**Plug tray line for nurseries**

**Who and why**
- Nurseries that raise vegetable and flower seedlings fill and sow plug trays by hand. They need a line that fills trays with soil, dents the soil, sows one seed in each cell and covers it.
- A middle-priced product; 60 lines a year.

**Must fit**
- Trays 540 x 280 mm with 15 rows of 7 cells, 36 mm apart along the tray and 38 mm across. Usual height 52 mm; other trays of this pattern are 50 to 65 mm high.
- A full, wet tray weighs 5 kg.
- Site supply: 230 V single phase, 25 A, at most 3.2 kW; compressed air at 6 bar. No vacuum on site.

**Targets**
- 1,000 trays an hour.
- Dents 10 to 15 mm deep, within 3 mm of each cell's middle.
- Exactly one seed in 95% of cells, with round or pelleted seed of 1.5 to 3 mm.
- Filling and covering hoppers of at least 75 litres each, holding 70 kg of moist soil. Rims no higher than 1.5 m. The buyer's elevator or staff keep them topped up.
- Trays travel 600 to 800 mm above the floor.
- At most 6 m long and 1.2 m wide in use, and 550 kg in all.
- Everything that is moved passes a 900 mm doorway on a flat floor.

**Use and safety**
- Humid greenhouse with peat dust and splashes: electrics to IP54.
- Stops at the infeed, at both hoppers and at the sowing point, 0.6 to 1.7 m above the floor.
- Seasonal staff change settings and clean the line.

**Maker**
- A farm machinery builder with sheet metal, welding, machining and coating shops, and suppliers for castings, mouldings, extrusions, plating, rubber and electronics.

# The design

**1. What 1,000 trays an hour means**
- Nose to tail, 1,000 x 0.54 m an hour is 0.15 m/s. I size the drives for 0.18 m/s, or 1,200 trays.
- A 52 mm tray holds about 4.1 litres: 105 cells of 39 ml.
- One row passes every 0.24 s at the target rate. Any tool that must stop the tray or stroke with it has to keep that rhythm, so I look for tools that roll.

**2. Three units on castors**
- One 5 m frame needs the fewest joints, but it can't turn through a 900 mm doorway. I split the line into filler, seeder and coverer. The longest unit is 1.93 m and the widest 793 mm.
- Each stands on a closed cabinet of 50 mm steel tube, which also houses its electrics. Slotted links join the conveyors, so a belt can be tensioned with the line joined.
- The pump stands on the floor, and its hoses come off for a move.

**3. Two narrow belts carry the tray**
- A full-width belt would carry spilt soil under the next tray. Two 50 mm PVC belts on aluminium sliders let it fall between them. Their top is at 690 mm.
- The longest conveyor, 1.76 m between shafts, carries 3.3 trays nose to tail. I count four, and allow 300 N for the tool that dents their soil: (4 x 5 x 9.81 + 300) x 0.4 = 198 N of friction. At a 40 mm radius that is 7.9 N m. A 3 N m closed-loop stepper on a 15:1 worm reducer is rated at 12 N m at 43 rpm.
- Guides stand 284 mm apart, 2 mm clear on each side. The seeder's are set 282 mm apart in their slotted brackets, since 2 mm across the tray could put a dent 3.2 mm off.

**4. A belt under each hopper**
- An auger feeds unevenly across 280 mm. A 296 mm belt lays soil over the whole width, and a sliding gate sets the layer.
- At 35 rpm and a 33 mm radius the belt runs at 0.12 m/s. Through an opening 270 mm wide and 70 mm high it gives 2.3 litres a second, or 8 litres a tray.
- Worst start: 700 N of soil, with 0.4 friction on the bed and 0.7 in the soil, gives 770 N, or 25 N m. I allow 3 N m more for the soft agitator. The 250 W motor with 40:1 reducer gives 44 N m.
- Nylon brushes level the tray 1 mm above its rim. If soil jams against both of the filler's brushes with 100 N each at 47 mm, they need 9.4 N m of the 18 N m available.
- The agitator's polyurethane fingers fold at about 50 N, an estimate to be tested. They aren't enough alone, since a sleeve can still wind round the shaft while staff top up. So a steel grating with 37 mm square openings is bolted inside each rim, at least 305 mm above the fingers; ISO 13857 asks for 200 mm behind such openings. Its bars are 20 mm deep and 3 mm thick: 250 N in the middle of the longest makes 250 x 602 / 4 / 200 = 188 N/mm²; mild steel yields at 235. Four screws free it for cleaning, with the main switch locked off. Lumpy soil may pass it more slowly, which has to be tried.

**5. Height for other trays**
- A feeder hung from one screw would tilt, so each stands on four posts with a screw on each side. A toothed belt keeps the screws in step.
- M16 screws with 2 mm pitch hold by their own friction. Gears of 19 and 57 teeth give 0.67 mm a handwheel turn. I estimate 1.3 N m with a full hopper and its grating, or 43 N at the 30 mm rim.

**6. The tray turns the dibbler**
- A press plate must stop the tray or travel with it. A motor-driven roller must stay in step with trays that slip on their belts. A roller turned by the cells needs neither.
- It has 15 rows of 7 acetal pegs. In two lanes they are 28 mm thick and work like gear teeth in the 33 mm cells: (33 - 28) / 2 = 2.5 mm of error at most along the tray. The seeder's guides allow 1 mm more across it. All are pointed, so a tray's edge can't lock them.
- The peg tips reach 11 mm below the rim. Two thumb screws set the depth and two knobs clamp it.

**7. One drum turn, one tray**
- A needle bar would make more than four strokes a second. A drum 172 mm in diameter has a circumference of 540 mm, so it rolls at tray speed with one row of holes for each row of cells.
- Each 0.8 mm hole holds 0.5 mm² x 0.014 N/mm² = 7 mN at 0.14 bar. A 3 mm pellet weighs about 0.2 mN.
- Fifteen ducts pass a fixed acetal valve plate: vacuum from the seed trough over the top, blow air at the bottom, then a 2 bar cleaning blast into a brush. Two air bars blow off doubles.
- Two springs press the plate on with 186 N, and the vacuum in its arc adds about 48 N. Friction of 0.25 at 76 mm takes 4.4 N m. The 4.5 N m stepper with a 3:1 belt is rated at 8 N m at the drum.
- The head hangs from one tower on two 20 mm rods. A second tower would stand where the drum's drive is. The price is an overhang: about 20 kg at 0.27 m gives 54 N m, or 450 N on carriages 120 mm apart.

**8. Dry electrics and safe stops**
- Cabinets have closed floors, sealed seams, cable glands and foam-sealed doors. Feeder doors end below the hanging motors, so they can open.
- The switched load is 19 A: seeder supply 2 A, pump 3 A and each feeder 7 A.
- Four stop buttons in series on two channels drop two contactors and the main air valve.
- One power and one signal cable join the seeder to each neighbour; the power cable's plugs leave no live pin bare. Motor cables, hoses and air tubes have slack for the lifts.

**Making 60 a year**
- Cabinets, rails, hoppers and guards: laser-cut steel, with sawn tube for the cabinets' frames, folded or welded, powder coated. No press tools to pay for.
- Shafts, screws, posts and rollers: turned steel; shafts and posts ground.
- Drum and hubs: turned aluminium; drum and valve-side hub hard anodised against wear.
- Dibbler and pegs: turned acetal. Pegs come to 6,300 a year in two shapes.
- Bought: gearmotors, pump, bearings, belts, brushes, gratings, castors, valves and controls.

**Assembly and service**
1. Weld and coat the cabinets; fit castors, seals, glands, backplates and doors.
2. Set the near rail, cross bars, sliders and gearmotor. Add shafts and belts from the open side, then close with the far rail.
3. Fit the lifts, lower each feeder onto its posts, then add the hopper, with its grating bolted in, and guards.
4. Hang the dibbler. Build the seeding head on the bench, place it in its tower and drop in rods and screw.
5. Line up the units, bolt the links, then wire and plumb.
- Conveyor belts are laced and come off in place. To change the drum, slacken its nut and two set screws, draw the shaft by its knob and lift the drum out to the rear.

**Check against the brief**
- Output: met by the drives, about 1,200 trays an hour; sowing at that rate to be tested.
- Tray heights 50 to 65 mm: met; the lifts' common range is 47 to 73 mm.
- Depth of dents: met by geometry, 10 to 15 mm; all tray heights need 6 mm down and 14 mm up, and the slides have 10 and 30; to be tried in soft trays.
- Place of dents: not shown yet. By geometry they lie within 2.5 mm along the tray and 1 mm across, and both errors at once make √(2.5² + 1²) = 2.7 mm. Guides 284 mm apart would allow 2 mm across, and miss by 0.2 mm. The dibbler's 0.5 mm end float brings the 2.7 mm to √(2.5² + 1.5²) = 2.9 mm of the 3 mm allowed. Tolerances of pegs, trays and guides must be added before release; if they don't fit, the drive pegs must be thicker. Full trays that bulge may rub between the seeder's guides, which has to be tried.
- One seed in 95% of cells: to be tested.
- Hoppers: met, about 85 and 90 litres to the brim; the feed drive is sized for 70 kg, which bends the bed sheet with at most 700 x 298 / 8 / 312 = 84 N/mm², where DC01 yields at 140 or more.
- Rim height: met, 1,355 mm at the top of the lift.
- Tray path: met, 690 mm.
- Length and width: met, 5,242 mm with the filler's belt fully taken up, and about 1,075 mm with pump lead and touch panel.
- Doorway: met, 793 mm.
- Mass: first estimated at 400 kg, from another maker's line; the pieces' volumes and catalogue masses add up to about 471 kg of the 550 kg allowed. To be weighed.
- Supply: current met, 19.5 A of 25 A. Power is open: 230 x 19.5 x 0.7 = 3.14 kW is close to 3.2 kW, and the power factor of 0.7 is a guess. The makers' input powers have to be added up; if they exceed the limit, the inverters must be set lower.
- IP54: to be tested. Motors, air valves, the drum's home switch and the mains plug are listed without a class, and must be ordered to IP54.
- Stops: met, 640 to 1,113 mm.
- Seasonal staff: heights, dent depth and soil layer are set without tools; cleaning has to be tried with them.
- Price: not costed; parts and shop hours are still to be priced.

Weak spots: the filler's 90 litres last 22 trays, about 80 s at full rate, so it depends on steady topping up. Another cell pattern needs another drum and dibbler. The valve plate wears; the sowing tests must show how often to change it. Changing tray height means setting feeders, dibbler and head by hand.

design.py (build123d, millimetres) builds the pieces and their assembly, and ends with product, the parts list, where each made piece names the folder of its shop programs. Its other words: bodies: what moves as one, the first standing still; joins: how the copies of a body hold; joints: a tree, each at 0 in the pose drawn; stops: copies that meet at the end of a range; couples: gears, screws, belts and cables; cables: drawn only; order: each copy with the way it comes from, and how far; show: about six seconds of the product at work; beside: lies by the product; carries: the load of its use; yearly: how many are made in a year; spec: the ratings, loads, sizes and flows of such a product; drives: what moves each axis; tools: tool points with their payload. Part 1 of 6:

FILE: design.py
"""Plug tray line: soil filler, dibbler, vacuum drum seeder and coverer. Trays run toward -x."""

import math
from collections import defaultdict
from functools import cache

from build123d import *


NEAR, FAR = -1, 1
SIDES = (NEAR, FAR)
X, Y, Z = Vector(1, 0, 0), Vector(0, 1, 0), Vector(0, 0, 1)
CUT = Mode.SUBTRACT

# Stock gauges, threads and fits
LIGHT, PANEL, SKIN, HOOD_T, BED_T, WEB = 0.91, 1.21, 1.52, 1.9, 2.28, 3.04
PLATE, STOUT, THICK, HEAVY, BLOCK_T = 6.35, 7.94, 9.53, 12.7, 19.05
PITCH = {3: 0.5, 4: 0.7, 5: 0.8, 6: 1, 8: 1.25, 10: 1.5, 12: 1.75, 16: 2, 36: 1.5}
CLEAR = {3: 3.4, 4: 4.5, 5: 5.5, 6: 6.6, 8: 9, 10: 11}
BORE, GROUND, SHAFT_HOLE = 20, 0.04, 26  # every shaft is ground this much under its bores
SHAFT = BORE - GROUND
KEY_L, WASHER_T = 40, 1.2
BRONZE_OVER, ACETAL_OVER = 0.1, 0.2  # bushes are reamed this much over size, since their bores close as they are pressed in

# Plug tray, 105 cells
TRAY_L, TRAY_W, TRAY_H = 540, 280, 52
ROWS, LANES, LANE_PITCH = 15, 7, 38
ROW_PITCH = TRAY_L / ROWS
LANE_YS = [(k - LANES // 2) * LANE_PITCH for k in range(LANES)]

# The three modules along x. bars: cross bars; brackets: guide brackets; take_up: how far the idler is jacked out; sensor: the light beam
MODULES = {
    "seeder": dict(cabinet=0, drive=-849, idler=915, take_up=25, bars=(-613, -249, -45, 265, 520), brackets=(-613, 29, 604), guide=(-908, 975), sensor=-30),
    "coverer": dict(cabinet=-1630, drive=-2276, idler=-973, take_up=0, bars=(-2000, -1718, -1538, -1247), brackets=(-2137, -1247), guide=(-2560, -912), sensor=-1565),
    "filler": dict(cabinet=1695, drive=1039, idler=2600, take_up=10, bars=(1275, 1755, 1935, 2300), brackets=(1275, 2300), guide=(979, 2640), sensor=1945),
}
# The two feeders. z: their rollers' axis, which stands lift over its lowest setting; wall, rim: hopper heights; brushes: their places from the feeder's middle
FEEDERS = {
    "coverer": dict(x=-1628, z=790, lift=14, wall=303, rim=53, nose=-470, brushes=(-410,), brush_d=66),
    "filler": dict(x=1845, z=804, lift=19, wall=319, rim=58, nose=-557, brushes=(-410, -507.5), brush_d=94),
}

# Cabinet
CAB_L, CAB_W, CAB_Z, CAB_TOP = 590, 400, 80, 595
TUBE, TUBE_WALL, TUBE_R, RECESS = 50, 1.5, 3, 4
POST_H = CAB_TOP - PANEL - CAB_Z
BAY_L, BAY_W, BAY_H, BAY_Z = CAB_L - 2 * TUBE, CAB_W - 2 * TUBE, POST_H - 2 * TUBE, CAB_Z + TUBE
TUBE_X, TUBE_Y = (CAB_L - TUBE) / 2, (CAB_W - TUBE) / 2
FOOT_X, BOSS_D = 210, 16  # bosses through the tubes: castors below, rail bolts above
DOOR_GAP, DOOR_LIP, REBATE = 3, 12, 20
SEAL_W, SEAL_H, SEAL_IN = 12, 15, 4  # the door squeezes its foam by 30%
DOOR_L, DOOR_Z = BAY_L - 2 * DOOR_GAP, BAY_Z + DOOR_GAP
DOOR_TOPS = {"seeder": BAY_Z + BAY_H - DOOR_GAP, "feeder": 495}  # a feeder's door swings under its motors
HEADER_X, HEADER_Z = 190, 520
HINGE_X, HINGE_OUT, HINGE_ZS, HINGE_DX, HINGE_DZ, HINGE_T = (BAY_L - DOOR_GAP) / 2, 5.5, (194, 465), 12.5, 18, 4
LATCH_X, LATCH_Z, LATCH_GAP, PANEL_HOLE = -195, 312, 0.5, 22.3  # 22 mm panel fittings
CAM_L, CAM_W, CAM_RAMP = 56, 22, (32, 6)
GLAND_HOLE, MAINS_HOLE, CLINCH_M4, CLINCH_M5, CLINCH_M6, STANDOFF_M3 = 16.2, 20.2, 5.4, 6.4, 8.7, 4.2
LEFT_GLANDS, VALVE_GLANDS = [(y, 510) for y in (0, 40, 80)], [(-40, 510), (120, 510)]
PUMP_GLAND, SPARE_HOLE, SPARE_X, SPARE_Z = (-60, 200), 12, -15, 420  # plugged holes in the filler's front tube and in the feeders' left panels
SIDE_PANELS = {NEAR: PANEL, FAR: LIGHT}
SIDE_GLANDS = {("seeder", NEAR): LEFT_GLANDS + VALVE_GLANDS, ("seeder", FAR): [PUMP_GLAND], ("feeder", NEAR): LEFT_GLANDS, ("feeder", FAR): []}
GROMMET_X, GROMMET_Y, GROMMET_D = 160, 135, 20
REGULATOR_Y, REGULATOR_Z, REGULATOR_DY, REGULATOR_DZ = -100, 425, 32, 28
DUMP_Y, EARTH_X, EARTH_Z, DOOR_EARTH = 20, -195, 470, (190, 250)
# In the back panels: glands for the controls, and the power and signal sockets of the link to each neighbour
BACK_Z, MAINS_X, BACK_GLANDS = 510, 90, {"seeder": (-30, 10), "coverer": (0,), "filler": (0, 40)}
SOCKETS = {"seeder": {"coverer": (-130, -85), "filler": (205, 160)}, "coverer": {"seeder": (205, 160)}, "filler": {"seeder": (-130, -85)}}
BACKPLATE, BACKPLATE_Z, BACKPLATE_HOLES, BACKPLATE_OFF = (440, 290), 300, (410, 260), 20
DIN_L, DIN_X, DIN_ZS, DIN_HOLES, DIN_H = 340, -25, (82, -75), 300, 7.5  # EN 60715 rail, 35 x 7.5
BOARD, BOARD_T, BOARD_X, BOARD_HOLES, BOARD_OFF = (60, 80), 1.6, 183, (52, 72), 10
BOARD_PLUGS = ((-10, 32), (10, 32), (0, -32))  # 24 V, PLC output, valve

STATION, SWITCH_BOX, STATION_LUG, LUG_T, BUTTON_DX, NOSE_L = (130, 40, 38), (130, 68, 48), 80, 4, 30, 20
BOX_GLANDS = {STATION: (13, X, [(85, -12)]), SWITCH_BOX: (20, -Y, [(-30, -54), (30, -54)])}  # diameter, way out, mouths
INFEED_STOP, HOPPER_STOP, SWITCH_X = 2165, (0, 220), 380
RAIL_BOXES = {("filler", NEAR): INFEED_STOP, ("seeder", FAR): SWITCH_X}
ARM_X, ARM_W, ARM_T, ARM_KNEE, DESK, DESK_Y, DESK_Z, DESK_DY = -147, 44, STOUT, 705, (200, 130, 80), 425, 730, 30

# Conveyor
HALF, RAIL_H, RAIL_W = CAB_W / 2, 90, 45
RAIL_Z, INNER = CAB_TOP + RAIL_H / 2, CAB_W / 2 - WEB
SHAFT_Z, PULLEY_D, PULLEY_W, HUB_D, HUB_L, CROWN = 650, 74, 54, 36, 14, 0.5
BELT_Y, BELT_W, BELT_T = 100, 50, 3
BELT_TOP = SHAFT_Z + PULLEY_D / 2 + BELT_T
DRIVE_GAP, IDLER_GAP, TAKE_UP = 70, 87, (-8, 38)  # shaft to rail end; the idler's travel in its slots
DRIVE_SCREWS, TAIL_SCREWS, SCREW_DZ = (94, 185), (-142, -237), 23
TONGUE_BRACKET = MODULES["coverer"]["brackets"][0] - MODULES["coverer"]["drive"]  # this bracket is screwed to the drive plate
BAR_T, BAR_H, BAR_ZS = 12, 60, (626, 666)
SLIDER_W, SLIDER_T, SLIDER_NOSE, SLIDER_GAP = 40, 10, 20, 45
NIP = (-45, -23)  # a bar fills the nip where the belts run onto the idlers
BAR_TOP = BELT_TOP - BELT_T - SLIDER_T
SENSOR_L, SENSOR_H, SENSOR_HOLES = 31, 11, 25.4
GUIDE_GAP, GUIDE_T, GUIDE_H, GUIDE_TOP, BRACKET_W = TRAY_W + 4, 15, 20, 727, 18
GUIDE_Y = (GUIDE_GAP + GUIDE_T) / 2
GUIDE_YS = {module: GUIDE_Y - (module == "seeder") for module in MODULES}  # the seeder's guides stand 1 closer on each side, to place the dents
JACK_BACK, JACK_OUT, LUG_X = 30, 12, -75
LINK_X, LINK_Z, LINK_SLOT, MODULE_GAP, DRIVE_NOSE, TAIL_NOSE = 38, -40, (-4, 20), 124, -48, 54
LEDGE_L, LEDGE_IN, LEDGE_DROP, LEDGE_SCREWS = 235, 100, 18, (30, 205)  # the run-out under the last guides
EAR, SQUARE = 71, 64  # bolt spacing of UFL004 and UCF204 bearings
IDLER_HALF, BELT_END = 224, 275  # where shafts end: past the bearing, past a far pulley

# Worm reducers: centre distance, half length, half width, bolt circle, bolt, spigot, bore, DIN 6885 key (width, height, seat), input face, cap
REDUCERS = {40: dict(a=40, half=50, face=37, pcd=75, bolt=6, spigot=60, bore=18, key=(6, 6, 3.5), input=70, cap=70, spacer=(90, 54)),
            50: dict(a=50, half=60, face=44, pcd=85, bolt=8, spigot=70, bore=25, key=(8, 7, 4), input=80, cap=80, spacer=(104, 47 - THICK))}
SPIGOT_H = 2
HANG_Y = INNER + REDUCERS[40]["spacer"][1] + REDUCERS[40]["face"]
STEPPER_L, MOTOR_L = 150, 198

# Lift boxes
BOX_L, BOX_Z, BOX_TOP, BOX_Y = 290, 547, 702, 268.5
POST_X, POST_Y, BOX_SCREW_X, COVER_X = 115, 234.5, 90, 128
TRAVEL, NUT_LOW, NUT_FLANGE, NUT_H, NUT_D = 40, 575, 5, 25, 22
SCREW_D, SCREW_END, SCREW_FOOT, FLANGE_H, FLANGE_SEAT = 16, 12, 10, 12, 20
SLEEVE_D, SLEEVE_SEAT, SLEEVE_H, SLEEVE_IN = 30, 25, 55, 66  # the sleeves reach on into the box
THRUST_D, THRUST_H, TOP_BUSH, TOP_BUSH_L = 24, 9, 18, 12  # thrust ball bearing 51100, and a sintered bush
SYNC_Z, WHEEL_Z, WHEEL_H, COLLAR_H = NUT_LOW + NUT_H + TRAVEL, 771, 24, 12
SYNC_WINDOW = (50, 16, SYNC_Z + 6.5)
SYNC_PUSH, PAD_D, PAD_T, PRESSER_L = 21.5, 20, 8, 70  # a presser takes up the 2 mm that the belt is too long
# Spur gears of module 1 between handwheel and screw: teeth, bore, hub, set screw. A full feeder takes 1.3 N m, or 43 N at the rim
GEARS, GEAR_W, GEAR_HUB = {"pinion": (19, 10, 16, 4), "gear": (57, 16, 28, 6)}, 10, 12
GEAR_RATIO, GEAR_CENTRES, GEAR_TOP = GEARS["gear"][0] / GEARS["pinion"][0], (GEARS["gear"][0] + GEARS["pinion"][0]) / 2, BOX_TOP - HEAVY - 0.2
WHEEL_Y = 242
SCREW_X = -math.sqrt(GEAR_CENTRES**2 - (WHEEL_Y - POST_Y)**2)
LIFT_TURN = 360 * GEAR_RATIO / PITCH[SCREW_D]  # degrees at the handwheel for each mm

# Feeder, from the middle of its posts and the axis of its rollers
ROLLER_XS, ROLLER_D, ROLLER_WALL, ROLLER_L, ROLLER_HUB, FEED_BELT_W = (-245, -154, 278), 60, 3, 298, 15, 296
LAGGING, ROLLER_CROWN, ROLLER_KEY, ROLLER_SKIM = 3, 60, 20, 0.6  # rubber on the drive roller; every roller tapers by CROWN over its ends
FLANGE_SCREWS = ((-98, 0), (70, 46), (70, -46))  # hold the feed gearmotor from outside; from its shaft
FEED_RAIL, FEED_RAIL_H, FEED_RAIL_W = (-97, 200), 60, 48
TIE_X, TIE_D, FEED_SCREWS, FEED_SCREW_DZ, FEED_LUG_X = 67, 16, (-95, -140), 14, -66
SKIRT_X, SKIRT_Y, SKIRT_W, SKIRT_H, SKIRT_T, SKIRT_LIP = (-310, 245), 150, 30, 32, 5, 18
DECK_X, DECK_Y = (-335, 314), 250
DECK_Z = FEED_RAIL_H / 2 + SKIRT_H
DECK_TOP = DECK_Z + PLATE
DECK_BOLTS, DECK_SCREW, SKIRT_SCREWS = (-30, 85), -290, (-255, -15, 225)
BRUSH_Z, BRUSH_L, NOSE_TOP = -14, 280, 38
HOPPER_L, HOPPER_W, RIM_L, RIM_W, FLARE = 470, 350, 620, 490, 85
# The grating inside each rim keeps arms off the agitator. It lies GRID_UP over the flare
GRID_L, GRID_W, GRID_H, GRID_EDGE, GRID_BAR, GRID_CELLS, GRID_UP, GRID_XS = RIM_L - 6, RIM_W - 2 * SKIN - 0.2, 20, 6, 3, (15, 12), 3, (-200, 200)
FOOT_FROM, FOOT_W, FOOT_SCREWS, FOOT_Y = -110, 25, (-75, 205), 189
AGITATOR_X, AGITATOR_Z = -168, 45.6
# The agitator's fingers are soft: they fold over at about 50 N, so they can't crush a hand or wedge a stone, and its belt sees 3 N m at most
PIN_YS, PIN_D, PIN_HOLE, PIN_L = (-125, -75, -25, 25, 75, 125), 10, 9.5, 80
GATE_W, GATE_H, GATE_LIP, GATE_SLOT, GATE_Y, KNOB_Z, OUTLET = 286, 130, 28, (30, 100), 110, 67, (270, 45)
GATE_OPEN, GATE_ROD, ROD_OUT, TAB_Z = 35, 150, 17, 215
HOOD_SCREWS, HOOD_SCREW_Z, HOOD_Y = (-542, -346), 25, INNER - STOUT - 0.1
LINK_Y, GUARD_OFF = 240, 80  # far side drives
GUARDS = {"agitator": dict(x=(-310, -131), z=(-50, 162), depth=100, posts=((-288, 42), (-190, -30))),
          "brush": dict(x=(-557, -360), z=(-68, 40), depth=78, posts=((-458, -52), (-458, 24)))}

# All pegs are pointed, so that a tray's edge always turns the drum one way or the other
DIBBLER_X, DIBBLER_Z, DIBBLER_D, DIBBLER_BORE, DIBBLER_L, DIBBLER_END, DIBBLER_SEAT = 520, 823, 148, 124, 280, 10, 126
PEG_H, PEG_ROOT, PEG_TIP, PEG_SHANK, PEG_DEEP = 18, 24, 0.4, 10, 12
PEGS, DRIVE_LANES = {"Peg": (PEG_ROOT, 1), "Drive peg": (28, 8)}, (2, 4)  # diameter and height at which the point begins
JACK_Y, JACK_L, JACK_Z, GUIDE_PIN = 170, 100, 764.5, 8  # a thumb screw each side sets the height
UPRIGHT_W, UPRIGHT_ZS, DIBBLER_RANGE, DIBBLER_DZ = 54, (610, 879), (-10, 30), 30
AXLE_HALF, AXLE_PIN = HALF - STOUT, 16
BALL_BEARING = (20, 42, 12)  # 6004, sealed
END_FLOAT = 0.5  # behind each outer ring, since the acetal drum grows more than its axle in the heat

# Seeding tower and head
DRUM_X, DRUM_Z, DRUM_D, DRUM_L, DRUM_BORE, DRUM_SEAT = -147, 837, 172, 270, 132, 134
DUCT_R, DUCT_D, SEED_HOLE, HUB_SCREWS, GASKET_T, SQUEEZE = 76, 12, 0.8, 5, 1, 0.15
TOWER_L, TOWER_Z, TOWER_TOP, TOWER_Y, TOWER_LIP = 295, 547, 968, 298.5, 30
TOWER_SCREWS = [(x, z) for x in (-129, 129) for z in (568, 749, 931)]
SADDLE_ZS, THROTTLE_ZS, THROTTLE_Y, BLEED = (702, 869), (865, 935), -250, (-55, -275)
HOSE_HOLES, HOSE_HOLE, THROTTLE_HOLE = ((58, -275), (98, -275), (-110, -275)), 21, 10.2
SOLENOID_X, SOLENOID_Z, SOLENOID_DX, MANIFOLD_X, AIR_TAP = -40, 722, 17, -106, (-126, -222)
ROD_X, ROD_Y, HEAD_SCREW, HEAD_WHEEL_Z, HEAD_RANGE = 85, -238, (64, -270), 1030, (-5, 35)
CARRIAGE_L, CARRIAGE_Y, CARRIAGE_DZ, CARRIAGE_SCREW_X, BUSH_D = 210, 290, 60, 45, 25
HEAD_Y = 180
HEAD_OUT = HEAD_Y + THICK
VALVE_T, GROOVE_W, GROOVE_DEEP, PORT_R, PIN_R = 20, 10, 5, 40, 62
VACUUM_ARC, RELEASE_AT, BLEED_AT = (-72, 185), -90, 160
HUB_UNDER = 0.05  # the valve hub under the drum's face: 0.01 to 0.09 once it is pressed home
PORTS = {10: (12, 8), 5: (8, 4)}  # thread: the length of its brass insert, and the passage behind it
DOWEL_D, DOWEL_L, DOWEL_HOLE = 6, 45, 5.97
BAR_PIN, BAR_PIN_L, BAR_PIN_HOLE, BAR_PIN_AT = 3, 16, 2.97, 6.5
# To change the drum: back off its nut, slack two set screws through the guard's slot, draw the shaft by its knob as far as the thrust ring,
# and lift the drum out to the rear. Belt, trough and home angle stay as set
DRUM_KEY, DRUM_THREAD, DRUM_THREAD_L, DRUM_HUB_L, DRUM_KEY_AT, DRUM_NUT, RING_Y = (6.1, 3.5, 232), 36, 18, 28, 12, (56, 24), 176
AIR_BARS, AIR_R, AIR_D, AIR_BORE, AIR_L = (128, 115), 98, 10, 5, 385
TROUGH_AT, TROUGH_R, TROUGH_SLOPE, TROUGH_L, TROUGH_W, TROUGH_H = 170, 88.5, 35, 80, 260, 32
MOUNT_U, MOUNT_US, MOUNT_Y, MOUNT_H, VIBRATOR_U, HEAD_BAR = 38, (22, 66), 80, 15, 66, 20
FELT_T, FELT_BACK, FELT_PRESS = 3, 11, 0.4  # felt closes the gap between trough and drum
WIPER_AT, WIPER_R, REAR_BAR = 204, 125, (128, -76)  # the cleaning blast goes into the wiper, away from the sown cells
DRUM_MOTOR_X, DRIVE_OFF, DRIVE_POSTS, NEMA34, HOME_R, DRIVE_Y = 94.6, 60, (90, 94), (69.6, 73), 32, 217
MOTOR_FLANGE, BELT_SLOT = 10, 3  # slots tension the drum's and the agitators' belts

# Pump set, on the floor
PUMP_X, PUMP_Y, PUMP_Z = -467, -478, 125
PLUG_X, PLUG_Y = 330, -330
PUMP_BARBS, PUMP_BARB_TOP, PUMP_KNOB_Z = (-150, -105), 335, 330

# Toothed pulleys, HTD 5M: teeth, bore, width, hub, hub length, set screw
PULLEYS = {"sync": (22, 16, 11, 28, 13, 5), "link": (32, 20, 17, 36, 14, 6), "drum": (60, 20, 17, 36, 11, 6), "motor": (20, 14, 17, 26, 11, 5)}
TOOTHED_T = 2.4


def polar(r, angle):
    return r * math.cos(math.radians(angle)), r * math.sin(math.radians(angle))


def corners(dx, dy):
    """The four corners of a pattern dx by dy."""
    return [(a * dx / 2, b * dy / 2) for a in (-1, 1) for b in (-1, 1)]


def bolt_circle(size):
    return [polar(REDUCERS[size]["pcd"] / 2, a) for a in (45, 135, 225, 315)]


def lobes(size):
    """The eight bosses round a reducer's output."""
    return [polar(REDUCERS[size]["pcd"] / 2, a) for a in range(0, 360, 45)]


def rail_ends(module):
    m = MODULES[module]
    return m["drive"] + DRIVE_GAP, m["idler"] - IDLER_GAP - m["take_up"]


def slider_ends(module):
    m = MODULES[module]
    return m["drive"] + SLIDER_NOSE, m["idler"] - m["take_up"] - SLIDER_GAP


def tip_radius(pulley):
    return PULLEYS[pulley][0] * 5 / math.pi / 2 - 0.57


def facing(point, way, x=None):
    """A place at point, with its z along way."""
    return Plane(Vector(point), x_dir=x, z_dir=way).location


def trough_place(u=0, y=0, w=0):
    """A place on the trough's floor, from the drum's axis: u up the slope from the lip, w off its upper face."""
    (x, z), (c, s) = polar(TROUGH_R, TROUGH_AT), polar(1, TROUGH_SLOPE)
    return facing((x - u * c + w * s, y, z + u * s + w * c), (s, 0, c), (-c, 0, s))


def head_bars():
    """The square bars between the head's plates: under the trough, behind the wiper, and low at the rear, clear of the drum's way out."""
    (x, z), (c, s) = polar(WIPER_R, WIPER_AT), polar(1, WIPER_AT)
    return [trough_place(MOUNT_U, 0, -SKIN - MOUNT_H - PLATE - HEAD_BAR / 2), facing((x, 0, z), (-c, 0, -s), (s, 0, -c)), Pos(REAR_BAR[0], 0, REAR_BAR[1])]


def bar_pins():
    """x and z of the pins that place and clock the trough's bar and the wiper's."""
    return [(p.X, p.Z) for p in ((at * Pos(s * BAR_PIN_AT, 0, s * BAR_PIN_AT)).position for at in head_bars()[:2] for s in SIDES)]


def drum_in_trough():
    return (trough_place().inverse() * Pos()).position


# ---------------------------------------------------------------- features, used inside BuildPart

def block(xs, ys, zs, mode=Mode.ADD):
    with Locations((sum(xs) / 2, sum(ys) / 2, sum(zs) / 2)):
        Box(abs(xs[1] - xs[0]), abs(ys[1] - ys[0]), abs(zs[1] - zs[0]), mode=mode)


def bosses(d, points, way, length, mode=Mode.ADD):
    with Locations(*[facing(p, way) for p in points]):
        Cylinder(d / 2, length, align=(Align.CENTER, Align.CENTER, Align.MIN), mode=mode)


def holes(d, points, way, depth):
    bosses(d, points, way, depth, CUT)


def blind(d, points, way, depth):
    """Holes that end in the drill's point."""
    holes(d, points, way, depth)
    with Locations(*[facing(Vector(p) + Vector(way) * depth, way) for p in points]):
        Cone(d / 2, 0, 0.3 * d, align=(Align.CENTER, Align.CENTER, Align.MIN), mode=CUT)


def tapped(d, points, way, depth):
    """Blind threads: the core drill goes three pitches deeper."""
    holes(d, points, way, depth)
    blind(d - PITCH[d], points, way, depth + 3 * PITCH[d])


def countersunk(d, points, way, depth):
    """Through holes for ISO 10642 screws."""
    holes(CLEAR[d], points, way, depth)
    with Locations(*[facing(p, way) for p in points]):
        Cone(1.12 * d, 0.12 * d, d, align=(Align.CENTER, Align.CENTER, Align.MIN), mode=CUT)


def turned(profile, plane=Plane.XZ, mode=Mode.ADD):
    """Revolves (radius, height) points about the plane's second axis."""
    with BuildSketch(plane) as half:
        Polygon(*profile, align=None)
    revolve(half.sketch, Axis(plane.origin, plane.y_dir), mode=mode)


def prism(plane, outline, length, r=0, mode=Mode.ADD):
    """Extrudes an outline along the plane's normal, its corners rounded."""
    with BuildSketch(plane) as shape:
        Polygon(*outline, align=None)
        if r:
            fillet(shape.vertices(), r)
    extrude(shape.sketch, length, dir=plane.z_dir, mode=mode)


def slab(plane, us, vs, length, r=0, mode=Mode.ADD):
    prism(plane, [(us[0], vs[0]), (us[1], vs[0]), (us[1], vs[1]), (us[0], vs[1])], length, r, mode)


def slots(plane, ends, width, depth, mode=CUT):
    """Round-ended slots between pairs of centres."""
    with BuildSketch(plane) as shape:
        for a, b in ends:
            with Locations(((a[0] + b[0]) / 2, (a[1] + b[1]) / 2)):
                SlotCenterToCenter(math.dist(a, b), width, rotation=math.degrees(math.atan2(b[1] - a[1], b[0] - a[0])))
    extrude(shape.sketch, depth, dir=plane.z_dir, mode=mode)


def hexagon(flats, z0, z1, mode=Mode.ADD, plane=Plane.XY):
    with BuildSketch(plane.offset(z0)) as shape:
        RegularPolygon(flats / 2, 6, major_radius=False)
    extrude(shape.sketch, z1 - z0, dir=plane.z_dir, mode=mode)


def side_view(y):
    """Sketches in x and z at that y; it extrudes toward -y."""
    return Plane.XZ.offset(-y)


def folded(plane, path, t, spans, r=None):
    """Sheet folded along path, with the metal on its left and inner radius r. spans: its reach along the plane's normal,
    (from, to) for all legs, or a list with (from, to) for each leg, or (from, to, from, to) for a leg that tapers."""
    r, n = r or t, plane.z_dir
    points = [plane.from_local_coords(p) for p in path]
    ways = [(b - a).normalized() for a, b in zip(points, points[1:])]
    spans = [(s * 2)[:4] for s in (spans if isinstance(spans, list) else [spans] * len(ways))]
    turns = [0, *(math.atan2(a.cross(b).dot(n), a.dot(b)) for a, b in zip(ways, ways[1:])), 0]
    radii = [r + t if turn > 0 else r for turn in turns]
    backs = [radius * math.tan(abs(turn) / 2) for radius, turn in zip(radii, turns)]
    for k, (way, span) in enumerate(zip(ways, spans)):
        left, a, b = n.cross(way), points[k] + way * backs[k], points[k + 1] - way * backs[k + 1]
        run = (b - a).length
        prism(Plane(a, x_dir=way, z_dir=-left), [(0, span[0]), (run, span[2]), (run, span[3]), (0, span[1])], -t)
        if turn := turns[k + 1]:
            lo, hi, sign = max(span[2], spans[k + 1][0]), min(span[3], spans[k + 1][1]), math.copysign(1, turn)
            with BuildSketch(Plane(b, x_dir=left, z_dir=way)) as edge:
                Polygon((0, lo), (t, lo), (t, hi), (0, hi), align=None)
            revolve(edge.sketch, Axis(b + left * sign * radii[k + 1], n * sign), math.degrees(abs(turn)))


def pan(xs, zs, depth, t):
    """A shallow box: its outer face is y = 0, and its four rims stand toward -y, with open corners."""
    gap = 2 * t + 0.8
    folded(Plane.XY, [(xs[1], -depth), (xs[1], 0), (xs[0], 0), (xs[0], -depth)], t, (zs[0] + gap, zs[1] - gap))
    folded(Plane.YZ, [(-depth, zs[0]), (0, zs[0]), (0, zs[1]), (-depth, zs[1])], t, (xs[0] + gap, xs[1] - gap))


def round_two(r0, r1, apart, mode=Mode.ADD):
    """In a sketch: two circles, at the origin and along x, and the tangents between them."""
    lean = math.degrees(math.acos((r0 - r1) / apart))
    (x0, y0), (x1, y1) = polar(r0, lean), polar(r1, lean)
    Polygon((x0, -y0), (apart + x1, -y1), (apart + x1, y1), (x0, y0), align=None, mode=mode)
    Circle(r0, mode=mode)
    with Locations((apart, 0)):
        Circle(r1, mode=mode)


# ---------------------------------------------------------------- cabinet

def square_tube(plane, length):
    slab(plane, (-TUBE / 2, TUBE / 2), (-TUBE / 2, TUBE / 2), length, TUBE_R)
    room = (-TUBE / 2 + TUBE_WALL, TUBE / 2 - TUBE_WALL)
    slab(plane, room, room, length, TUBE_R - TUBE_WALL, CUT)


@cache
def make_post(hinged=False):
    with BuildPart() as part:
        square_tube(Plane.XY, POST_H)
        if hinged:
            holes(3.3, [(HINGE_X + HINGE_DX - TUBE_X, -TUBE / 2, z + dz - CAB_Z) for z in HINGE_ZS for dz in (-HINGE_DZ, HINGE_DZ)], Y, 3)
    return part.part


@cache
def make_long_tube(plugged=False):
    with BuildPart() as part:
        square_tube(Plane.YZ.offset(-BAY_L / 2), BAY_L)
        holes(BOSS_D, [(s * FOOT_X, 0, TUBE / 2) for s in SIDES], -Z, TUBE)
        if plugged:
            holes(SPARE_HOLE, [(SPARE_X, -TUBE / 2, 0)], Y, 3)
    return part.part


@cache
def make_cross_tube():
    with BuildPart() as part:
        square_tube(Plane.YZ.offset(-BAY_W / 2), BAY_W)
        holes(4, [(0, 0, TUBE / 2)], -Z, 3)  # vent for welding
    return part.part


@cache
def make_roof():
    with BuildPart() as part:
        slab(Plane.XY, (-CAB_L / 2, CAB_L / 2), (-HALF, HALF), PANEL, TUBE_R)
        holes(CLEAR[10] + 1, [(x, y, 0) for x, y in corners(2 * FOOT_X, 2 * TUBE_Y)], Z, PANEL)
        holes(GROMMET_D, [(GROMMET_X, s * GROMMET_Y, 0) for s in SIDES], Z, PANEL)
    return part.part


@cache
def make_floor():
    """Closed: the walls shed a cabinet's 75 W at 9 K over the room."""
    with BuildPart() as part:
        slab(Plane.XY, (-BAY_L / 2, BAY_L / 2), (-BAY_W / 2, BAY_W / 2), LIGHT, 2)
    return part.part


@cache
def make_side_panel(kind, side):
    """Flat in y and z, with its outer face at x = 0; it stands on the top of the lower tube."""
    t, way = SIDE_PANELS[side], -X * side
    with BuildPart() as part:
        slab(Plane.YZ, (-BAY_W / 2, BAY_W / 2), (0, BAY_H), -side * t, 2)
        if glands := SIDE_GLANDS[kind, side]:
            holes(GLAND_HOLE, [(0, y, z - BAY_Z) for y, z in glands], way, t)
        if (kind, side) == ("seeder", NEAR):
            holes(CLINCH_M5, [(0, REGULATOR_Y + s * REGULATOR_DY, REGULATOR_Z + REGULATOR_DZ - BAY_Z) for s in SIDES], way, t)
            holes(CLINCH_M4, [(0, DUMP_Y, REGULATOR_Z + s * SOLENOID_DX - BAY_Z) for s in SIDES], way, t)
        if (kind, side) == ("feeder", NEAR):
            holes(SPARE_HOLE, [(0, 0, SPARE_Z - BAY_Z)], way, t)
    return part.part


@cache
def make_back_panel(module):
    z = BACK_Z - BAY_Z
    with BuildPart() as part:
        slab(side_view(0), (-BAY_L / 2, BAY_L / 2), (0, BAY_H), PANEL, 2)
        holes(CLINCH_M6, [(x, 0, BACKPLATE_Z - BAY_Z + dz) for x, dz in corners(*BACKPLATE_HOLES)], -Y, PANEL)
        holes(5, [(EARTH_X, 0, EARTH_Z - BAY_Z)], -Y, PANEL)
        holes(PANEL_HOLE, [(x, 0, z) for pair in SOCKETS[module].values() for x in pair], -Y, PANEL)
        holes(GLAND_HOLE, [(x, 0, z) for x in BACK_GLANDS[module]], -Y, PANEL)
        if module == "seeder":
            holes(MAINS_HOLE, [(MAINS_X, 0, z)], -Y, PANEL)
    return part.part


@cache
def make_rebate(kind):
    """The frame that the door and its seal shut on."""
    x = BAY_L / 2
    with BuildPart() as part:
        slab(side_view(SKIN), (-x, x), (BAY_Z, BAY_Z + BAY_H), SKIN, 2)
        slab(side_view(SKIN), (REBATE - x, x - REBATE), (BAY_Z + REBATE, DOOR_TOPS[kind] + DOOR_GAP - REBATE), SKIN, 3, CUT)
        if kind == "feeder":
            holes(CLEAR[5], [(s * HEADER_X, 0, HEADER_Z) for s in SIDES], Y, SKIN)
    return part.part


@cache
def make_tab():
    """Fork for a gate's rod."""
    with BuildPart() as part:
        slab(Plane.XY, (0, GATE_LIP), (-15, 15), WEB, 1.5)
        slots(Plane.XY, [((ROD_OUT, 0), (2 * GATE_LIP, 0))], 7, WEB)
    return part.part


@cache
def make_door(kind):
    """Its face is y = 0 and looks toward +y; z = 0 is the floor."""
    with BuildPart() as part:
        pan((-DOOR_L / 2, DOOR_L / 2), (DOOR_Z, DOOR_TOPS[kind]), DOOR_LIP, SKIN)
        holes(PANEL_HOLE, [(-LATCH_X, 0, LATCH_Z)], -Y, SKIN)
        holes(5, [(-DOOR_EARTH[0], 0, DOOR_EARTH[1])], -Y, SKIN)  # flush earth stud
        holes(3.3, [(HINGE_DX - HINGE_X, 0, z + dz) for z in HINGE_ZS for dz in (-HINGE_DZ, HINGE_DZ)], -Y, SKIN)
    return part.part


@cache
def make_door_header():
    """The fixed strip over a feeder's door."""
    with BuildPart() as part:
        folded(Plane.YZ, [(-DOOR_LIP, DOOR_TOPS["feeder"] + DOOR_GAP), (0, DOOR_TOPS["feeder"] + DOOR_GAP), (0, DOOR_TOPS["seeder"]), (-DOOR_LIP, DOOR_TOPS["seeder"])],
               SKIN, (-DOOR_L / 2, DOOR_L / 2))
        holes(5, [(s * HEADER_X, 0, HEADER_Z) for s in SIDES], -Y, SKIN)  # flush studs
    return part.part


@cache
def make_door_seal(kind):
    x, low, high = DOOR_L / 2 - SEAL_IN, DOOR_Z + SEAL_IN, DOOR_TOPS[kind] - SEAL_IN
    with BuildPart() as part:
        slab(side_view(SEAL_H), (-x, x), (low, high), SEAL_H, 3)
        slab(side_view(SEAL_H), (SEAL_W - x, x - SEAL_W), (low + SEAL_W, high - SEAL_W), SEAL_H, 3, CUT)
    return part.part


@cache
def make_latch_cam():
    """Its bent tip runs up behind the post, and draws the door onto its seal."""
    (run, rise), h = CAM_RAMP, CAM_W / 2
    with BuildPart() as part:
        folded(Plane.XZ, [(h, PLATE), (-CAM_L, PLATE), (-CAM_L - run, PLATE - rise)], PLATE, (-h, h), 11)
        slab(Plane.XY, (-4.1, 4.1), (-4.1, 4.1), PLATE, 0.5, CUT)
    return part.part


@cache
def make_backplate():
    w, h = BACKPLATE
    with BuildPart() as part:
        slab(side_view(SKIN), (-w / 2, w / 2), (-h / 2, h / 2), SKIN, 5)
        holes(CLEAR[6], [(x, 0, z) for x, z in corners(*BACKPLATE_HOLES)], Y, SKIN)
        holes(CLINCH_M5, [(DIN_X + s * DIN_HOLES / 2, 0, z) for s in SIDES for z in DIN_ZS], Y, SKIN)
        holes(STANDOFF_M3, [(BOARD_X + x, 0, z) for x, z in corners(*BOARD_HOLES)], Y, SKIN)
    return part.part


@cache
def make_valve_board():
    w, h = BOARD
    with BuildPart() as part:
        block((-w / 2, w / 2), (-h / 2, h / 2), (0, BOARD_T))
        holes(3.2, [(x, y, 0) for x, y in corners(*BOARD_HOLES)], Z, BOARD_T)
    return part.part


@cache
def make_panel_arm():
    """Carries the touch panel out past the drum's motor."""
    top, end = DESK_Z - ARM_T, DESK_Y + DESK_DY + 14
    with BuildPart() as part:
        folded(Plane.YZ, [(end, DESK_Z), (DESK_Y - DESK_DY - 30, DESK_Z), (HALF, ARM_KNEE), (HALF, BAR_ZS[0] - 14)], ARM_T, (-ARM_W / 2, ARM_W / 2), 11)
        holes(CLEAR[6], [(0, HALF, z) for z in BAR_ZS], Y, ARM_T)
        holes(CLEAR[6], [(0, DESK_Y + s * DESK_DY, top) for s in SIDES], Z, ARM_T)
    return part.part


# ---------------------------------------------------------------- conveyor

def channel(xs, height, flange):
    """A rail's section: its web's outer face is y = 0, and its flanges point to +y."""
    folded(Plane.YZ, [(flange, height / 2), (0, height / 2), (0, -height / 2), (flange, -height / 2)], WEB, xs)


@cache
def make_rail(module, side):
    """From the middle of its cabinet."""
    m, (start, end) = MODULES[module], rail_ends(module)
    x0, rows = m["cabinet"], (-SCREW_DZ, SCREW_DZ)
    with BuildPart() as part:
        channel((start - x0, end - x0), RAIL_H, RAIL_W)
        holes(CLEAR[8], [(m["drive"] + x - x0, 0, z) for x in DRIVE_SCREWS for z in rows], Y, WEB)
        slots(side_view(WEB), [((x + TAKE_UP[0], z), (x + TAKE_UP[1], z)) for x in (end + IDLER_GAP + dx - x0 for dx in TAIL_SCREWS) for z in rows], CLEAR[8], WEB)
        holes(CLEAR[6], [(x - x0, 0, z - RAIL_Z) for x in {*m["bars"], *m["brackets"]} for z in BAR_ZS], Y, WEB)
        holes(CLEAR[10], [(s * FOOT_X, HALF - TUBE_Y, -RAIL_H / 2) for s in SIDES], Z, WEB)
        holes(18, [(s * FOOT_X, HALF - TUBE_Y, RAIL_H / 2) for s in SIDES], -Z, WEB)  # way in for bolt and driver
        if module in FEEDERS:
            (w, h, z), x = SYNC_WINDOW, FEEDERS[module]["x"] + SCREW_X - x0
            slab(side_view(WEB), (x - w / 2, x + w / 2), (z - RAIL_Z - h / 2, z - RAIL_Z + h / 2), WEB, 3, CUT)
        if x := RAIL_BOXES.get((module, side)):
            holes(CLINCH_M5, [(x - x0 + s * STATION_LUG, 0, 0) for s in SIDES], Y, WEB)
        if (module, side) == ("seeder", FAR):
            holes(CLINCH_M6, [(ARM_X, 0, z - RAIL_Z) for z in BAR_ZS], Y, WEB)
        if side == FAR:
            mirror(about=Plane.XZ, mode=Mode.REPLACE)
    return part.part


def ears(x, z, lie=X):
    """The shaft hole and the two threads of a flange bearing, in a plate about y = 0."""
    holes(SHAFT_HOLE, [(x, -THICK, z)], Y, 2 * THICK)
    holes(8, [Vector(x, -THICK, z) + lie * s * EAR / 2 for s in SIDES], Y, 2 * THICK)


def end_plate(tongue, neck, nose):
    """A conveyor's end plate about its shaft: the tongue lies in the rail."""
    low, high = RAIL_Z - SHAFT_Z - 38, RAIL_Z - SHAFT_Z + 38
    prism(side_view(STOUT / 2), [(nose, -53), (neck, -53), (neck, low), (tongue, low), (tongue, high), (neck, high), (neck, 46), (nose, 46)], STOUT, 2)


@cache
def make_drive_plate(reducer):
    with BuildPart() as part:
        end_plate(DRIVE_SCREWS[1] + 18, DRIVE_GAP - 3, DRIVE_NOSE)
        holes(8, [(x, -STOUT, RAIL_Z - SHAFT_Z + s * SCREW_DZ) for x in DRIVE_SCREWS for s in SIDES], Y, 2 * STOUT)
        holes(6, [(TONGUE_BRACKET, -STOUT, z - SHAFT_Z) for z in BAR_ZS], Y, 2 * STOUT)
        if reducer:
            holes(REDUCERS[40]["spigot"] + 0.3, [(0, -STOUT, 0)], Y, 2 * STOUT)
            holes(CLEAR[6], [(x, -STOUT, z) for x, z in bolt_circle(40)], Y, 2 * STOUT)
        else:
            ears(0, 0)
    return part.part


@cache
def make_tail_plate():
    with BuildPart() as part:
        end_plate(TAIL_SCREWS[1] - 18, 1 - TAKE_UP[0] - IDLER_GAP, TAIL_NOSE)
        slab(side_view(STOUT / 2), (TAIL_SCREWS[1] + 14, TAIL_SCREWS[0] - 14), (RAIL_Z - SHAFT_Z - 25, RAIL_Z - SHAFT_Z + 25), STOUT, 8, CUT)
        holes(8, [(x, -STOUT, RAIL_Z - SHAFT_Z + s * SCREW_DZ) for x in TAIL_SCREWS for s in SIDES], Y, 2 * STOUT)
        ears(0, 0)
        holes(CLEAR[8], [(x, -STOUT, z) for x, z in ((LINK_X, LINK_Z), NIP)], Y, 2 * STOUT)
    return part.part


@cache
def make_module_link():
    """The screw of the next module's tail plate slides in its slot as that belt is tensioned."""
    with BuildPart() as part:
        slab(side_view(STOUT / 2), (LINK_SLOT[0] - 12, MODULE_GAP - LINK_X + DRIVE_NOSE + 14), (-12, 12), STOUT, 9)
        slots(side_view(STOUT / 2), [((LINK_SLOT[0], 0), (LINK_SLOT[1], 0))], CLEAR[8], STOUT)
    return part.part


@cache
def make_jack_block():
    with BuildPart() as part:
        slab(Plane.YZ, (-2 * JACK_OUT, 0), (-12, 12), THICK, 1.5)
        holes(8, [(0, -JACK_OUT, 0)], X, THICK)
    return part.part


@cache
def make_jack_lug():
    with BuildPart() as part:
        slab(Plane.YZ, (-26, 0), (-24, 24), THICK, 1.5)
    return part.part


@cache
def make_cross_bar():
    """Its top is z = 0."""
    with BuildPart() as part:
        block((-BAR_T / 2, BAR_T / 2), (-INNER, INNER), (-BAR_H, 0))
        for s in SIDES:
            tapped(6, [(0, s * INNER, z - BAR_TOP) for z in BAR_ZS], -s * Y, 16)
        tapped(5, [(0, s * BELT_Y, 0) for s in SIDES], -Z, 12)
        holes(6, [(BAR_T / 2, 0, SYNC_WINDOW[2] - BAR_TOP)], -X, BAR_T)  # for a lift belt's presser
    return part.part


@cache
def make_slider(module):
    """Its undercut nose fills the nip at the drive pulley."""
    m, (start, end) = MODULES[module], slider_ends(module)
    with BuildPart() as part:
        prism(side_view(SLIDER_W / 2), [(0, 0), (SLIDER_T, -SLIDER_T), (end - start, -SLIDER_T), (end - start, 0)], SLIDER_W)
        countersunk(5, [(x - start, 0, 0) for x in m["bars"]], -Z, SLIDER_T)
    return part.part


@cache
def make_guide(module):
    """Its upstream end is mitred, to lead a tray in."""
    m = MODULES[module]
    length, t = m["guide"][1] - m["guide"][0], GUIDE_T / 2
    with BuildPart() as part:
        prism(Plane.XY.offset(-GUIDE_H / 2), [(0, -t), (length, -t), (length - GUIDE_T, t), (0, t)], GUIDE_H)
        holes(6, [(x - m["guide"][0], 0, GUIDE_H / 2) for x in m["brackets"]], -Z, GUIDE_H)
        holes(CLEAR[3], [(m["sensor"] + s * SENSOR_HOLES / 2 - m["guide"][0], 0, GUIDE_H / 2) for s in SIDES], -Z, GUIDE_H)
        if module == "coverer":
            holes(6, [(x, 0, GUIDE_H / 2) for x in LEDGE_SCREWS], -Z, GUIDE_H)
    return part.part


@cache
def make_ledge():
    """Takes a finished tray from the belts, 1 mm under their top. From the guide's middle; turned over, it is the far one."""
    with BuildPart() as part:
        slab(Plane.XY.offset(-WEB / 2), (0, LEDGE_L), (-GUIDE_T / 2, GUIDE_Y - LEDGE_IN), WEB, 5)
        holes(CLEAR[6], [(x, 0, -WEB) for x in LEDGE_SCREWS], Z, 2 * WEB)
    return part.part


@cache
def make_guide_bracket():
    """From the rail's face and the guide's top."""
    reach, (low, high) = HALF - GUIDE_Y, (z - GUIDE_TOP for z in BAR_ZS)
    with BuildPart() as part:
        folded(Plane.YZ, [(0, low - 13), (0, 0), (reach + 7, 0)], PLATE, (-BRACKET_W / 2, BRACKET_W / 2), 11)
        slots(side_view(0), [((0, low - 3), (0, high + 3))], CLEAR[6], PLATE)
        slots(Plane.XY, [((0, reach - 10), (0, reach + 10))], CLEAR[6], PLATE)
    return part.part


# Shafts: near end, far end, the reducer that drives them and its middle
SHAFTS = {"idler": (-IDLER_HALF, IDLER_HALF, None, 0), "conveyor": (-270, IDLER_HALF, 40, -INNER - REDUCERS[40]["face"]),
          "feed": (-331, BELT_END, 50, -HANG_Y), "coverer brush": (-324, IDLER_HALF, 40, -HANG_Y), "filler brush": (-324, BELT_END, 40, -HANG_Y),
          "second brush": (-IDLER_HALF, BELT_END, None, 0), "agitator": (-211, BELT_END, None, 0), "drum": (-DRIVE_Y, 258, None, 0)}
FEED_SHOULDER = INNER - 3  # the feed shaft keeps its reducer's bore up to the far bearing
HUB_KEY = (ROLLER_HUB - HUB_L - ROLLER_L) / 2  # the middle of the drive roller's key


@cache
def make_shaft(kind):
    """Along z, which is the line's y; a keyway faces +x."""
    near, far, size, middle = SHAFTS[kind]
    r = end = SHAFT / 2
    step = []
    if size:
        g = REDUCERS[size]
        end, shoulder = (g["bore"] - GROUND) / 2, middle + g["face"] + SPIGOT_H if g["bore"] < BORE else FEED_SHOULDER
        step = [(end, shoulder), (r, shoulder)]
    with BuildPart() as part:
        turned([(0, near), (end - 1, near), (end, near + 1), *step, (r, far - 1), (r - 1, far), (0, far)])
        if size:
            w, h, seat = g["key"]
            reach = (KEY_L - w) / 2
            slots(Plane.YZ.offset(g["bore"] / 2 - seat), [((0, middle - reach), (0, middle + reach))], w, h)
        if kind == "feed":
            slots(Plane.YZ.offset(g["bore"] / 2 - seat), [tuple((0, HUB_KEY + s * (ROLLER_KEY - w) / 2) for s in SIDES)], w, h)
        if kind == "drum":  # one long keyway clocks drum and pulley, and lets the shaft be drawn out
            slots(Plane.YZ.offset(BORE / 2 - DRUM_KEY[1]), [((0, near), (0, DRUM_KEY[2]))], DRUM_KEY[0], BORE)
            tapped(8, [(0, 0, far)], -Z, 16)
        if kind == "agitator":
            for k, y in enumerate(PIN_YS):
                way = (X, Y)[k % 2]
                holes(PIN_HOLE, [Vector(0, 0, y) - way * BORE], way, 2 * BORE)
    return part.part


@cache
def make_belt_pulley():
    """Crowned, with a hub for its set screw."""
    r, w, b, hub = PULLEY_D / 2, PULLEY_W / 2, BORE / 2, HUB_D / 2
    with BuildPart() as part:
        turned([(b + 0.5, -w), (r - CROWN, -w), (r, -w / 2), (r, w / 2), (r - CROWN, w), (hub, w), (hub, w + HUB_L - 1), (hub - 1, w + HUB_L),
                (b + 0.5, w + HUB_L), (b, w + HUB_L - 0.5), (b, 0.5 - w)])
        holes(8, [(hub, 0, w + HUB_L / 2)], -X, hub)
    return part.part


# ---------------------------------------------------------------- lifts

@cache
def make_lift_box():
    """From the conveyor's middle, on its near side."""
    x, (w, h, z) = BOX_L / 2, SYNC_WINDOW
    with BuildPart() as part:
        folded(Plane.XY, [(x, -BOX_Y), (x, -HALF), (-x, -HALF), (-x, -BOX_Y)], WEB, (BOX_Z, BOX_TOP))
        holes(CLEAR[6], [(s * BOX_SCREW_X, -HALF, z) for s in SIDES for z in BAR_ZS], -Y, WEB)
        slab(side_view(-HALF), (SCREW_X - w / 2, w / 2 - SCREW_X), (z - h / 2, z + h / 2), WEB, 3, CUT)
    return part.part


@cache
def make_lift_plate(top):
    """The near one as it lies; turned over, it is the far one."""
    x, back, c, z = BOX_L / 2 - WEB, -HALF - WEB, WEB + 1, -HEAVY / 2
    with BuildPart() as part:
        prism(Plane.XY.offset(z), [(-x, -BOX_Y), (x, -BOX_Y), (x, back - c), (x - c, back), (c - x, back), (-x, back - c)], HEAVY)
        holes(SLEEVE_SEAT if top else 17, [(s * POST_X, -POST_Y, z) for s in SIDES], Z, HEAVY)
        holes(TOP_BUSH if top else SCREW_D, [(SCREW_X, -POST_Y, z)], Z, HEAVY)
        if top:
            holes(FLANGE_SEAT, [(0, -WHEEL_Y, z)], Z, HEAVY)
        else:  # soil and water drop out here
            for s in SIDES:
                slab(Plane.XY.offset(z), (SCREW_X + s * 22, s * (POST_X - 20)), (13 - BOX_Y, back - 13), HEAVY, 6, CUT)
        tapped(5, [(s * COVER_X, -BOX_Y, 0) for s in SIDES], Y, 10)
    return part.part


@cache
def make_lift_cover():
    with BuildPart() as part:
        slab(side_view(0), (-BOX_L / 2, BOX_L / 2), (0, BOX_TOP - BOX_Z), SKIN, 2)
        holes(CLEAR[5], [(s * COVER_X, 0, z) for s in SIDES for z in (HEAVY / 2, BOX_TOP - BOX_Z - HEAVY / 2)], -Y, SKIN)
    return part.part


def flanged_bush(bore, seat, seat_l, flange, flange_l):
    """The flange stands on z = 0, and the seat, 0.06 tight in its hole, lies below."""
    b, s, f = bore / 2, seat / 2 + 0.03, flange / 2
    turned([(b + 0.5, -seat_l), (s - 0.4, -seat_l), (s, 1 - seat_l), (s, 0), (f, 0), (f, flange_l - 0.5), (f - 0.5, flange_l),
            (b + 0.5, flange_l), (b, flange_l - 0.5), (b, 0.5 - seat_l)])


@cache
def make_post_sleeve():
    """Below its seat it is relieved."""
    b, s, f = BORE / 2 + 0.05, SLEEVE_SEAT / 2 + 0.03, SLEEVE_D / 2
    with BuildPart() as part:
        turned([(b + 0.5, -SLEEVE_IN), (s - 0.7, -SLEEVE_IN), (s - 0.2, 0.5 - SLEEVE_IN), (s - 0.2, -HEAVY - 1), (s, -HEAVY), (s, 0), (f, 0), (f, SLEEVE_H - 0.5),
                (f - 0.5, SLEEVE_H), (b + 0.5, SLEEVE_H), (b, SLEEVE_H - 0.5), (b, 0.5 - SLEEVE_IN)])
    return part.part


@cache
def make_screw_flange(bore):
    """Its seat is knurled."""
    with BuildPart() as part:
        flanged_bush(bore + ACETAL_OVER, FLANGE_SEAT + 0.03, HEAVY, 56, FLANGE_H)
    return part.part


@cache
def make_thrust_bush():
    with BuildPart() as part:
        flanged_bush(SCREW_FOOT + BRONZE_OVER, SCREW_D, HEAVY, THRUST_D, NUT_LOW - THRUST_H - BOX_Z - HEAVY)
    return part.part


@cache
def make_lift_nut():
    with BuildPart() as part:
        flanged_bush(SCREW_D, NUT_D, NUT_H - NUT_FLANGE, 30, NUT_FLANGE)
    return part.part


@cache
def make_yoke():
    with BuildPart() as part:
        slab(Plane.XY, (-POST_X - 16, POST_X + 16), (-19, 19), HEAVY, 6)
        holes(CLEAR[8], [(s * POST_X, 0, 0) for s in SIDES], Z, HEAVY)
        holes(NUT_D, [(SCREW_X, 0, 0)], Z, HEAVY)
    return part.part


POST_LS = {name: f["z"] - f["lift"] + DECK_Z - NUT_LOW - NUT_FLANGE - HEAVY for name, f in FEEDERS.items()}
ROD_L = TOWER_TOP - TOWER_Z - HEAVY
LIFT_THREAD, HEAD_THREAD = (NUT_LOW, SYNC_Z + 6), (870, TOWER_TOP - HEAVY - 6)


@cache
def make_round_bar(length, d=SHAFT, ends=2, thread=8):
    """A post, tie, rod or boss, tapped at one end or both."""
    with BuildPart() as part:
        turned([(0, 0), (d / 2 - 0.7, 0), (d / 2, 0.7), (d / 2, length - 0.7), (d / 2 - 0.7, length), (0, length)])
        tapped(thread, [(0, 0, 0)], Z, 18)
        if ends == 2:
            tapped(thread, [(0, 0, length)], -Z, 18)
    return part.part


def wheel_end(z):
    """The profile of a screw's upper end, from the shoulder that the handwheel stands on."""
    r, top = SCREW_END / 2 - 0.02, z + WHEEL_H - 2
    return [(SCREW_D / 2, z), (r, z), (r, top - 0.7), (r - 0.7, top), (0, top)]

@cache
def make_lift_screw():
    """M16, greased, drawn at its height over the floor; it stands on the shoulder over its foot."""
    r, foot, journal, neck = SCREW_FOOT / 2 - 0.025, BOX_Z + 8, SCREW_END / 2 - 0.025, BOX_TOP - TOP_BUSH_L - 0.3
    with BuildPart() as part:
        turned([(0, foot), (r - 0.7, foot), (r, foot + 0.7), (r, NUT_LOW), (SCREW_D / 2 - 1.2, NUT_LOW), (SCREW_D / 2, NUT_LOW + 1.2), (SCREW_D / 2, neck),
                (journal, neck), (journal, BOX_TOP - 0.7), (journal - 0.7, BOX_TOP), (0, BOX_TOP)])
    return part.part


@cache
def make_lift_spindle():
    """Handwheel above and pinion below; its shoulder stands on the flange."""
    r, foot, journal, shoulder = GEARS["pinion"][1] / 2 - 0.02, GEAR_TOP - GEAR_W - GEAR_HUB, SCREW_END / 2, BOX_TOP + FLANGE_H
    with BuildPart() as part:
        turned([(0, foot), (r - 0.7, foot), (r, foot + 0.7), (r, GEAR_TOP), (journal, GEAR_TOP), (journal, shoulder), (SCREW_D / 2, shoulder), *wheel_end(WHEEL_Z)])
    return part.part


@cache
def make_head_screw():
    """M16; the head hangs on its collar."""
    r, foot, collar = SCREW_D / 2, HEAD_THREAD[0], TOWER_TOP + FLANGE_H
    with BuildPart() as part:
        turned([(0, foot), (r - 1.3, foot), (r, foot + 1.3), (r, collar), (12, collar), (12, collar + 10), (r, collar + 10), *wheel_end(HEAD_WHEEL_Z)])
    return part.part


# ---------------------------------------------------------------- feeder

@cache
def make_feed_rail(side):
    rows, xs = (-FEED_SCREW_DZ, FEED_SCREW_DZ), [ROLLER_XS[2] + x for x in FEED_SCREWS]
    with BuildPart() as part:
        channel(FEED_RAIL, FEED_RAIL_H, FEED_RAIL_W)
        holes(CLEAR[8], [(s * TIE_X, 0, 0) for s in SIDES], Y, WEB)
        slots(side_view(WEB), [((x - 4, z), (x + 8, z)) for x in xs for z in rows], CLEAR[6], WEB)
        holes(CLEAR[8], [(x, HALF - SKIRT_Y - SKIRT_W / 2, FEED_RAIL_H / 2) for x in DECK_BOLTS], -Z, WEB)
        if side == FAR:
            mirror(about=Plane.XZ, mode=Mode.REPLACE)
    return part.part


@cache
def make_feed_tail_plate():
    tongue, neck, nose, h = FEED_SCREWS[1] - 12, FEED_RAIL[1] - ROLLER_XS[2] + 5, 50, FEED_RAIL_H / 2
    with BuildPart() as part:
        prism(side_view(STOUT / 2), [(nose, -h), (neck, -h), (neck, 7 - h), (tongue, 7 - h), (tongue, h - 7), (neck, h - 7), (neck, h), (nose, h)], STOUT, 2)
        holes(6, [(x, -STOUT, s * FEED_SCREW_DZ) for x in FEED_SCREWS for s in SIDES], Y, 2 * STOUT)
        ears(0, 0)
    return part.part


def guards_of(feeder):
    return ["agitator", "brush"][:len(FEEDERS[feeder]["brushes"])]


def ears_lie(x):
    """The carrying roller's bearings stand upright, so that a key passes the lift posts."""
    return Z if x == ROLLER_XS[1] else X


@cache
def make_head_plate(feeder, side):
    """Carries the drive roller, the carrying roller and the brushes; the near one takes the reducers."""
    f, end = FEEDERS[feeder], FEED_RAIL[0] - 1
    driven = {(ROLLER_XS[0], 0): 50, (f["brushes"][0], BRUSH_Z): 40} if side == NEAR else {}
    with BuildPart() as part:
        prism(side_view(STOUT / 2), [(f["nose"], -DECK_Z), (end, -DECK_Z), (end, DECK_Z), (DECK_X[0], DECK_Z), (DECK_X[0], NOSE_TOP), (f["nose"], NOSE_TOP)], STOUT, 3)
        for x, z in [(ROLLER_XS[0], 0), (ROLLER_XS[1], 0), *((x, BRUSH_Z) for x in f["brushes"])]:
            if size := driven.get((x, z)):
                holes(REDUCERS[size]["bore"] + 9, [(x, -STOUT, z)], Y, 2 * STOUT)  # the key passes
                d, bolts = (8, FLANGE_SCREWS) if size == 50 else (CLEAR[6], bolt_circle(size))
                holes(d, [(x + dx, -STOUT, z + dz) for dx, dz in bolts], Y, 2 * STOUT)
            else:
                ears(x, z, ears_lie(x))
        if side == FAR:
            holes(6, [(x, -STOUT, z) for guard in guards_of(feeder) for x, z in GUARDS[guard]["posts"]], Y, 2 * STOUT)
        if feeder == "filler":
            holes(CLEAR[4], [(x, -STOUT, HOOD_SCREW_Z) for x in HOOD_SCREWS], Y, 2 * STOUT)
    return part.part


@cache
def make_deck():
    """The near one as it lies; turned over, it is the far one."""
    with BuildPart() as part:
        slab(Plane.XY.offset(-PLATE / 2), DECK_X, (-DECK_Y, -SKIRT_Y), PLATE, 5)
        holes(CLEAR[8], [(s * POST_X, -POST_Y, -PLATE) for s in SIDES], Z, 2 * PLATE)
        holes(CLEAR[8], [(x, -SKIRT_Y - SKIRT_W / 2, -PLATE) for x in (*DECK_BOLTS, DECK_SCREW)], Z, 2 * PLATE)
        holes(6, [(x, -FOOT_Y, -PLATE) for x in FOOT_SCREWS], Z, 2 * PLATE)
    return part.part


@cache
def make_skirt_bar():
    """Its inner face is y = 0; turned over, it is the far one."""
    h = SKIRT_H / 2
    with BuildPart() as part:
        block(SKIRT_X, (-SKIRT_W, 0), (-h, h))
        holes(CLEAR[8], [(x, -SKIRT_W / 2, h) for x in DECK_BOLTS], -Z, SKIRT_H)
        holes(8, [(DECK_SCREW, -SKIRT_W / 2, h)], -Z, SKIRT_H)
        tapped(5, [(x, 0, 0) for x in SKIRT_SCREWS], -Y, 10)
    return part.part


@cache
def make_skirt():
    """Its lip lies 16 wide on the belt, and the soil presses it down; the slots take up wear. Turned end for end, it is the far one."""
    low, x = BELT_T - SKIRT_H / 2, (SKIRT_SCREWS[2] - SKIRT_SCREWS[0]) / 2
    with BuildPart() as part:
        prism(Plane.YZ.offset(-x - 15), [(0, low), (SKIRT_T, low), (SKIRT_LIP, low - 0.3), (SKIRT_LIP, low + 1), (SKIRT_T, low + 2.2), (SKIRT_T, -low), (0, -low)], 2 * x + 30)
        slots(side_view(SKIRT_T), [((k * x, -1), (k * x, 3)) for k in (-1, 0, 1)], CLEAR[5], SKIRT_T)
    return part.part


@cache
def make_feed_bed():
    y, top = ROLLER_L / 2, ROLLER_D / 2
    with BuildPart() as part:
        folded(Plane.YZ, [(y, -18), (y, top), (-y, top), (-y, -18)], BED_T, (ROLLER_XS[1] + 36, ROLLER_XS[2] - 36))
        holes(TIE_D + 0.3, [(s * TIE_X, -y, 0) for s in SIDES], Y, 2 * y)
    return part.part


def crowned():
    """A roller's outside; the crown keeps the belt in the middle."""
    r, z = ROLLER_D / 2, ROLLER_L / 2
    return [(r - CROWN, -z), (r, ROLLER_CROWN - z), (r, z - ROLLER_CROWN), (r - CROWN, z)]


def roller_bore(drive):
    return ROLLER_D / 2 - ROLLER_WALL - (LAGGING if drive else 0)


@cache
def make_roller_tube(drive):
    """Both ends are bored for the hubs."""
    b, z = roller_bore(drive), ROLLER_L / 2
    seat = [(b + ROLLER_SKIM + 0.5, z), (b + ROLLER_SKIM, z - 0.5), (b + ROLLER_SKIM, z - ROLLER_HUB), (b, z - ROLLER_HUB)]
    with BuildPart() as part:
        turned([*([(b + ROLLER_WALL, -z), (b + ROLLER_WALL, z)] if drive else crowned()), *seat, *((r, -h) for r, h in seat[::-1])])
    return part.part


@cache
def make_lagging():
    b = ROLLER_D / 2 - LAGGING + 0.02
    with BuildPart() as part:
        turned([*crowned(), (b, ROLLER_L / 2), (b, -ROLLER_L / 2)])
    return part.part
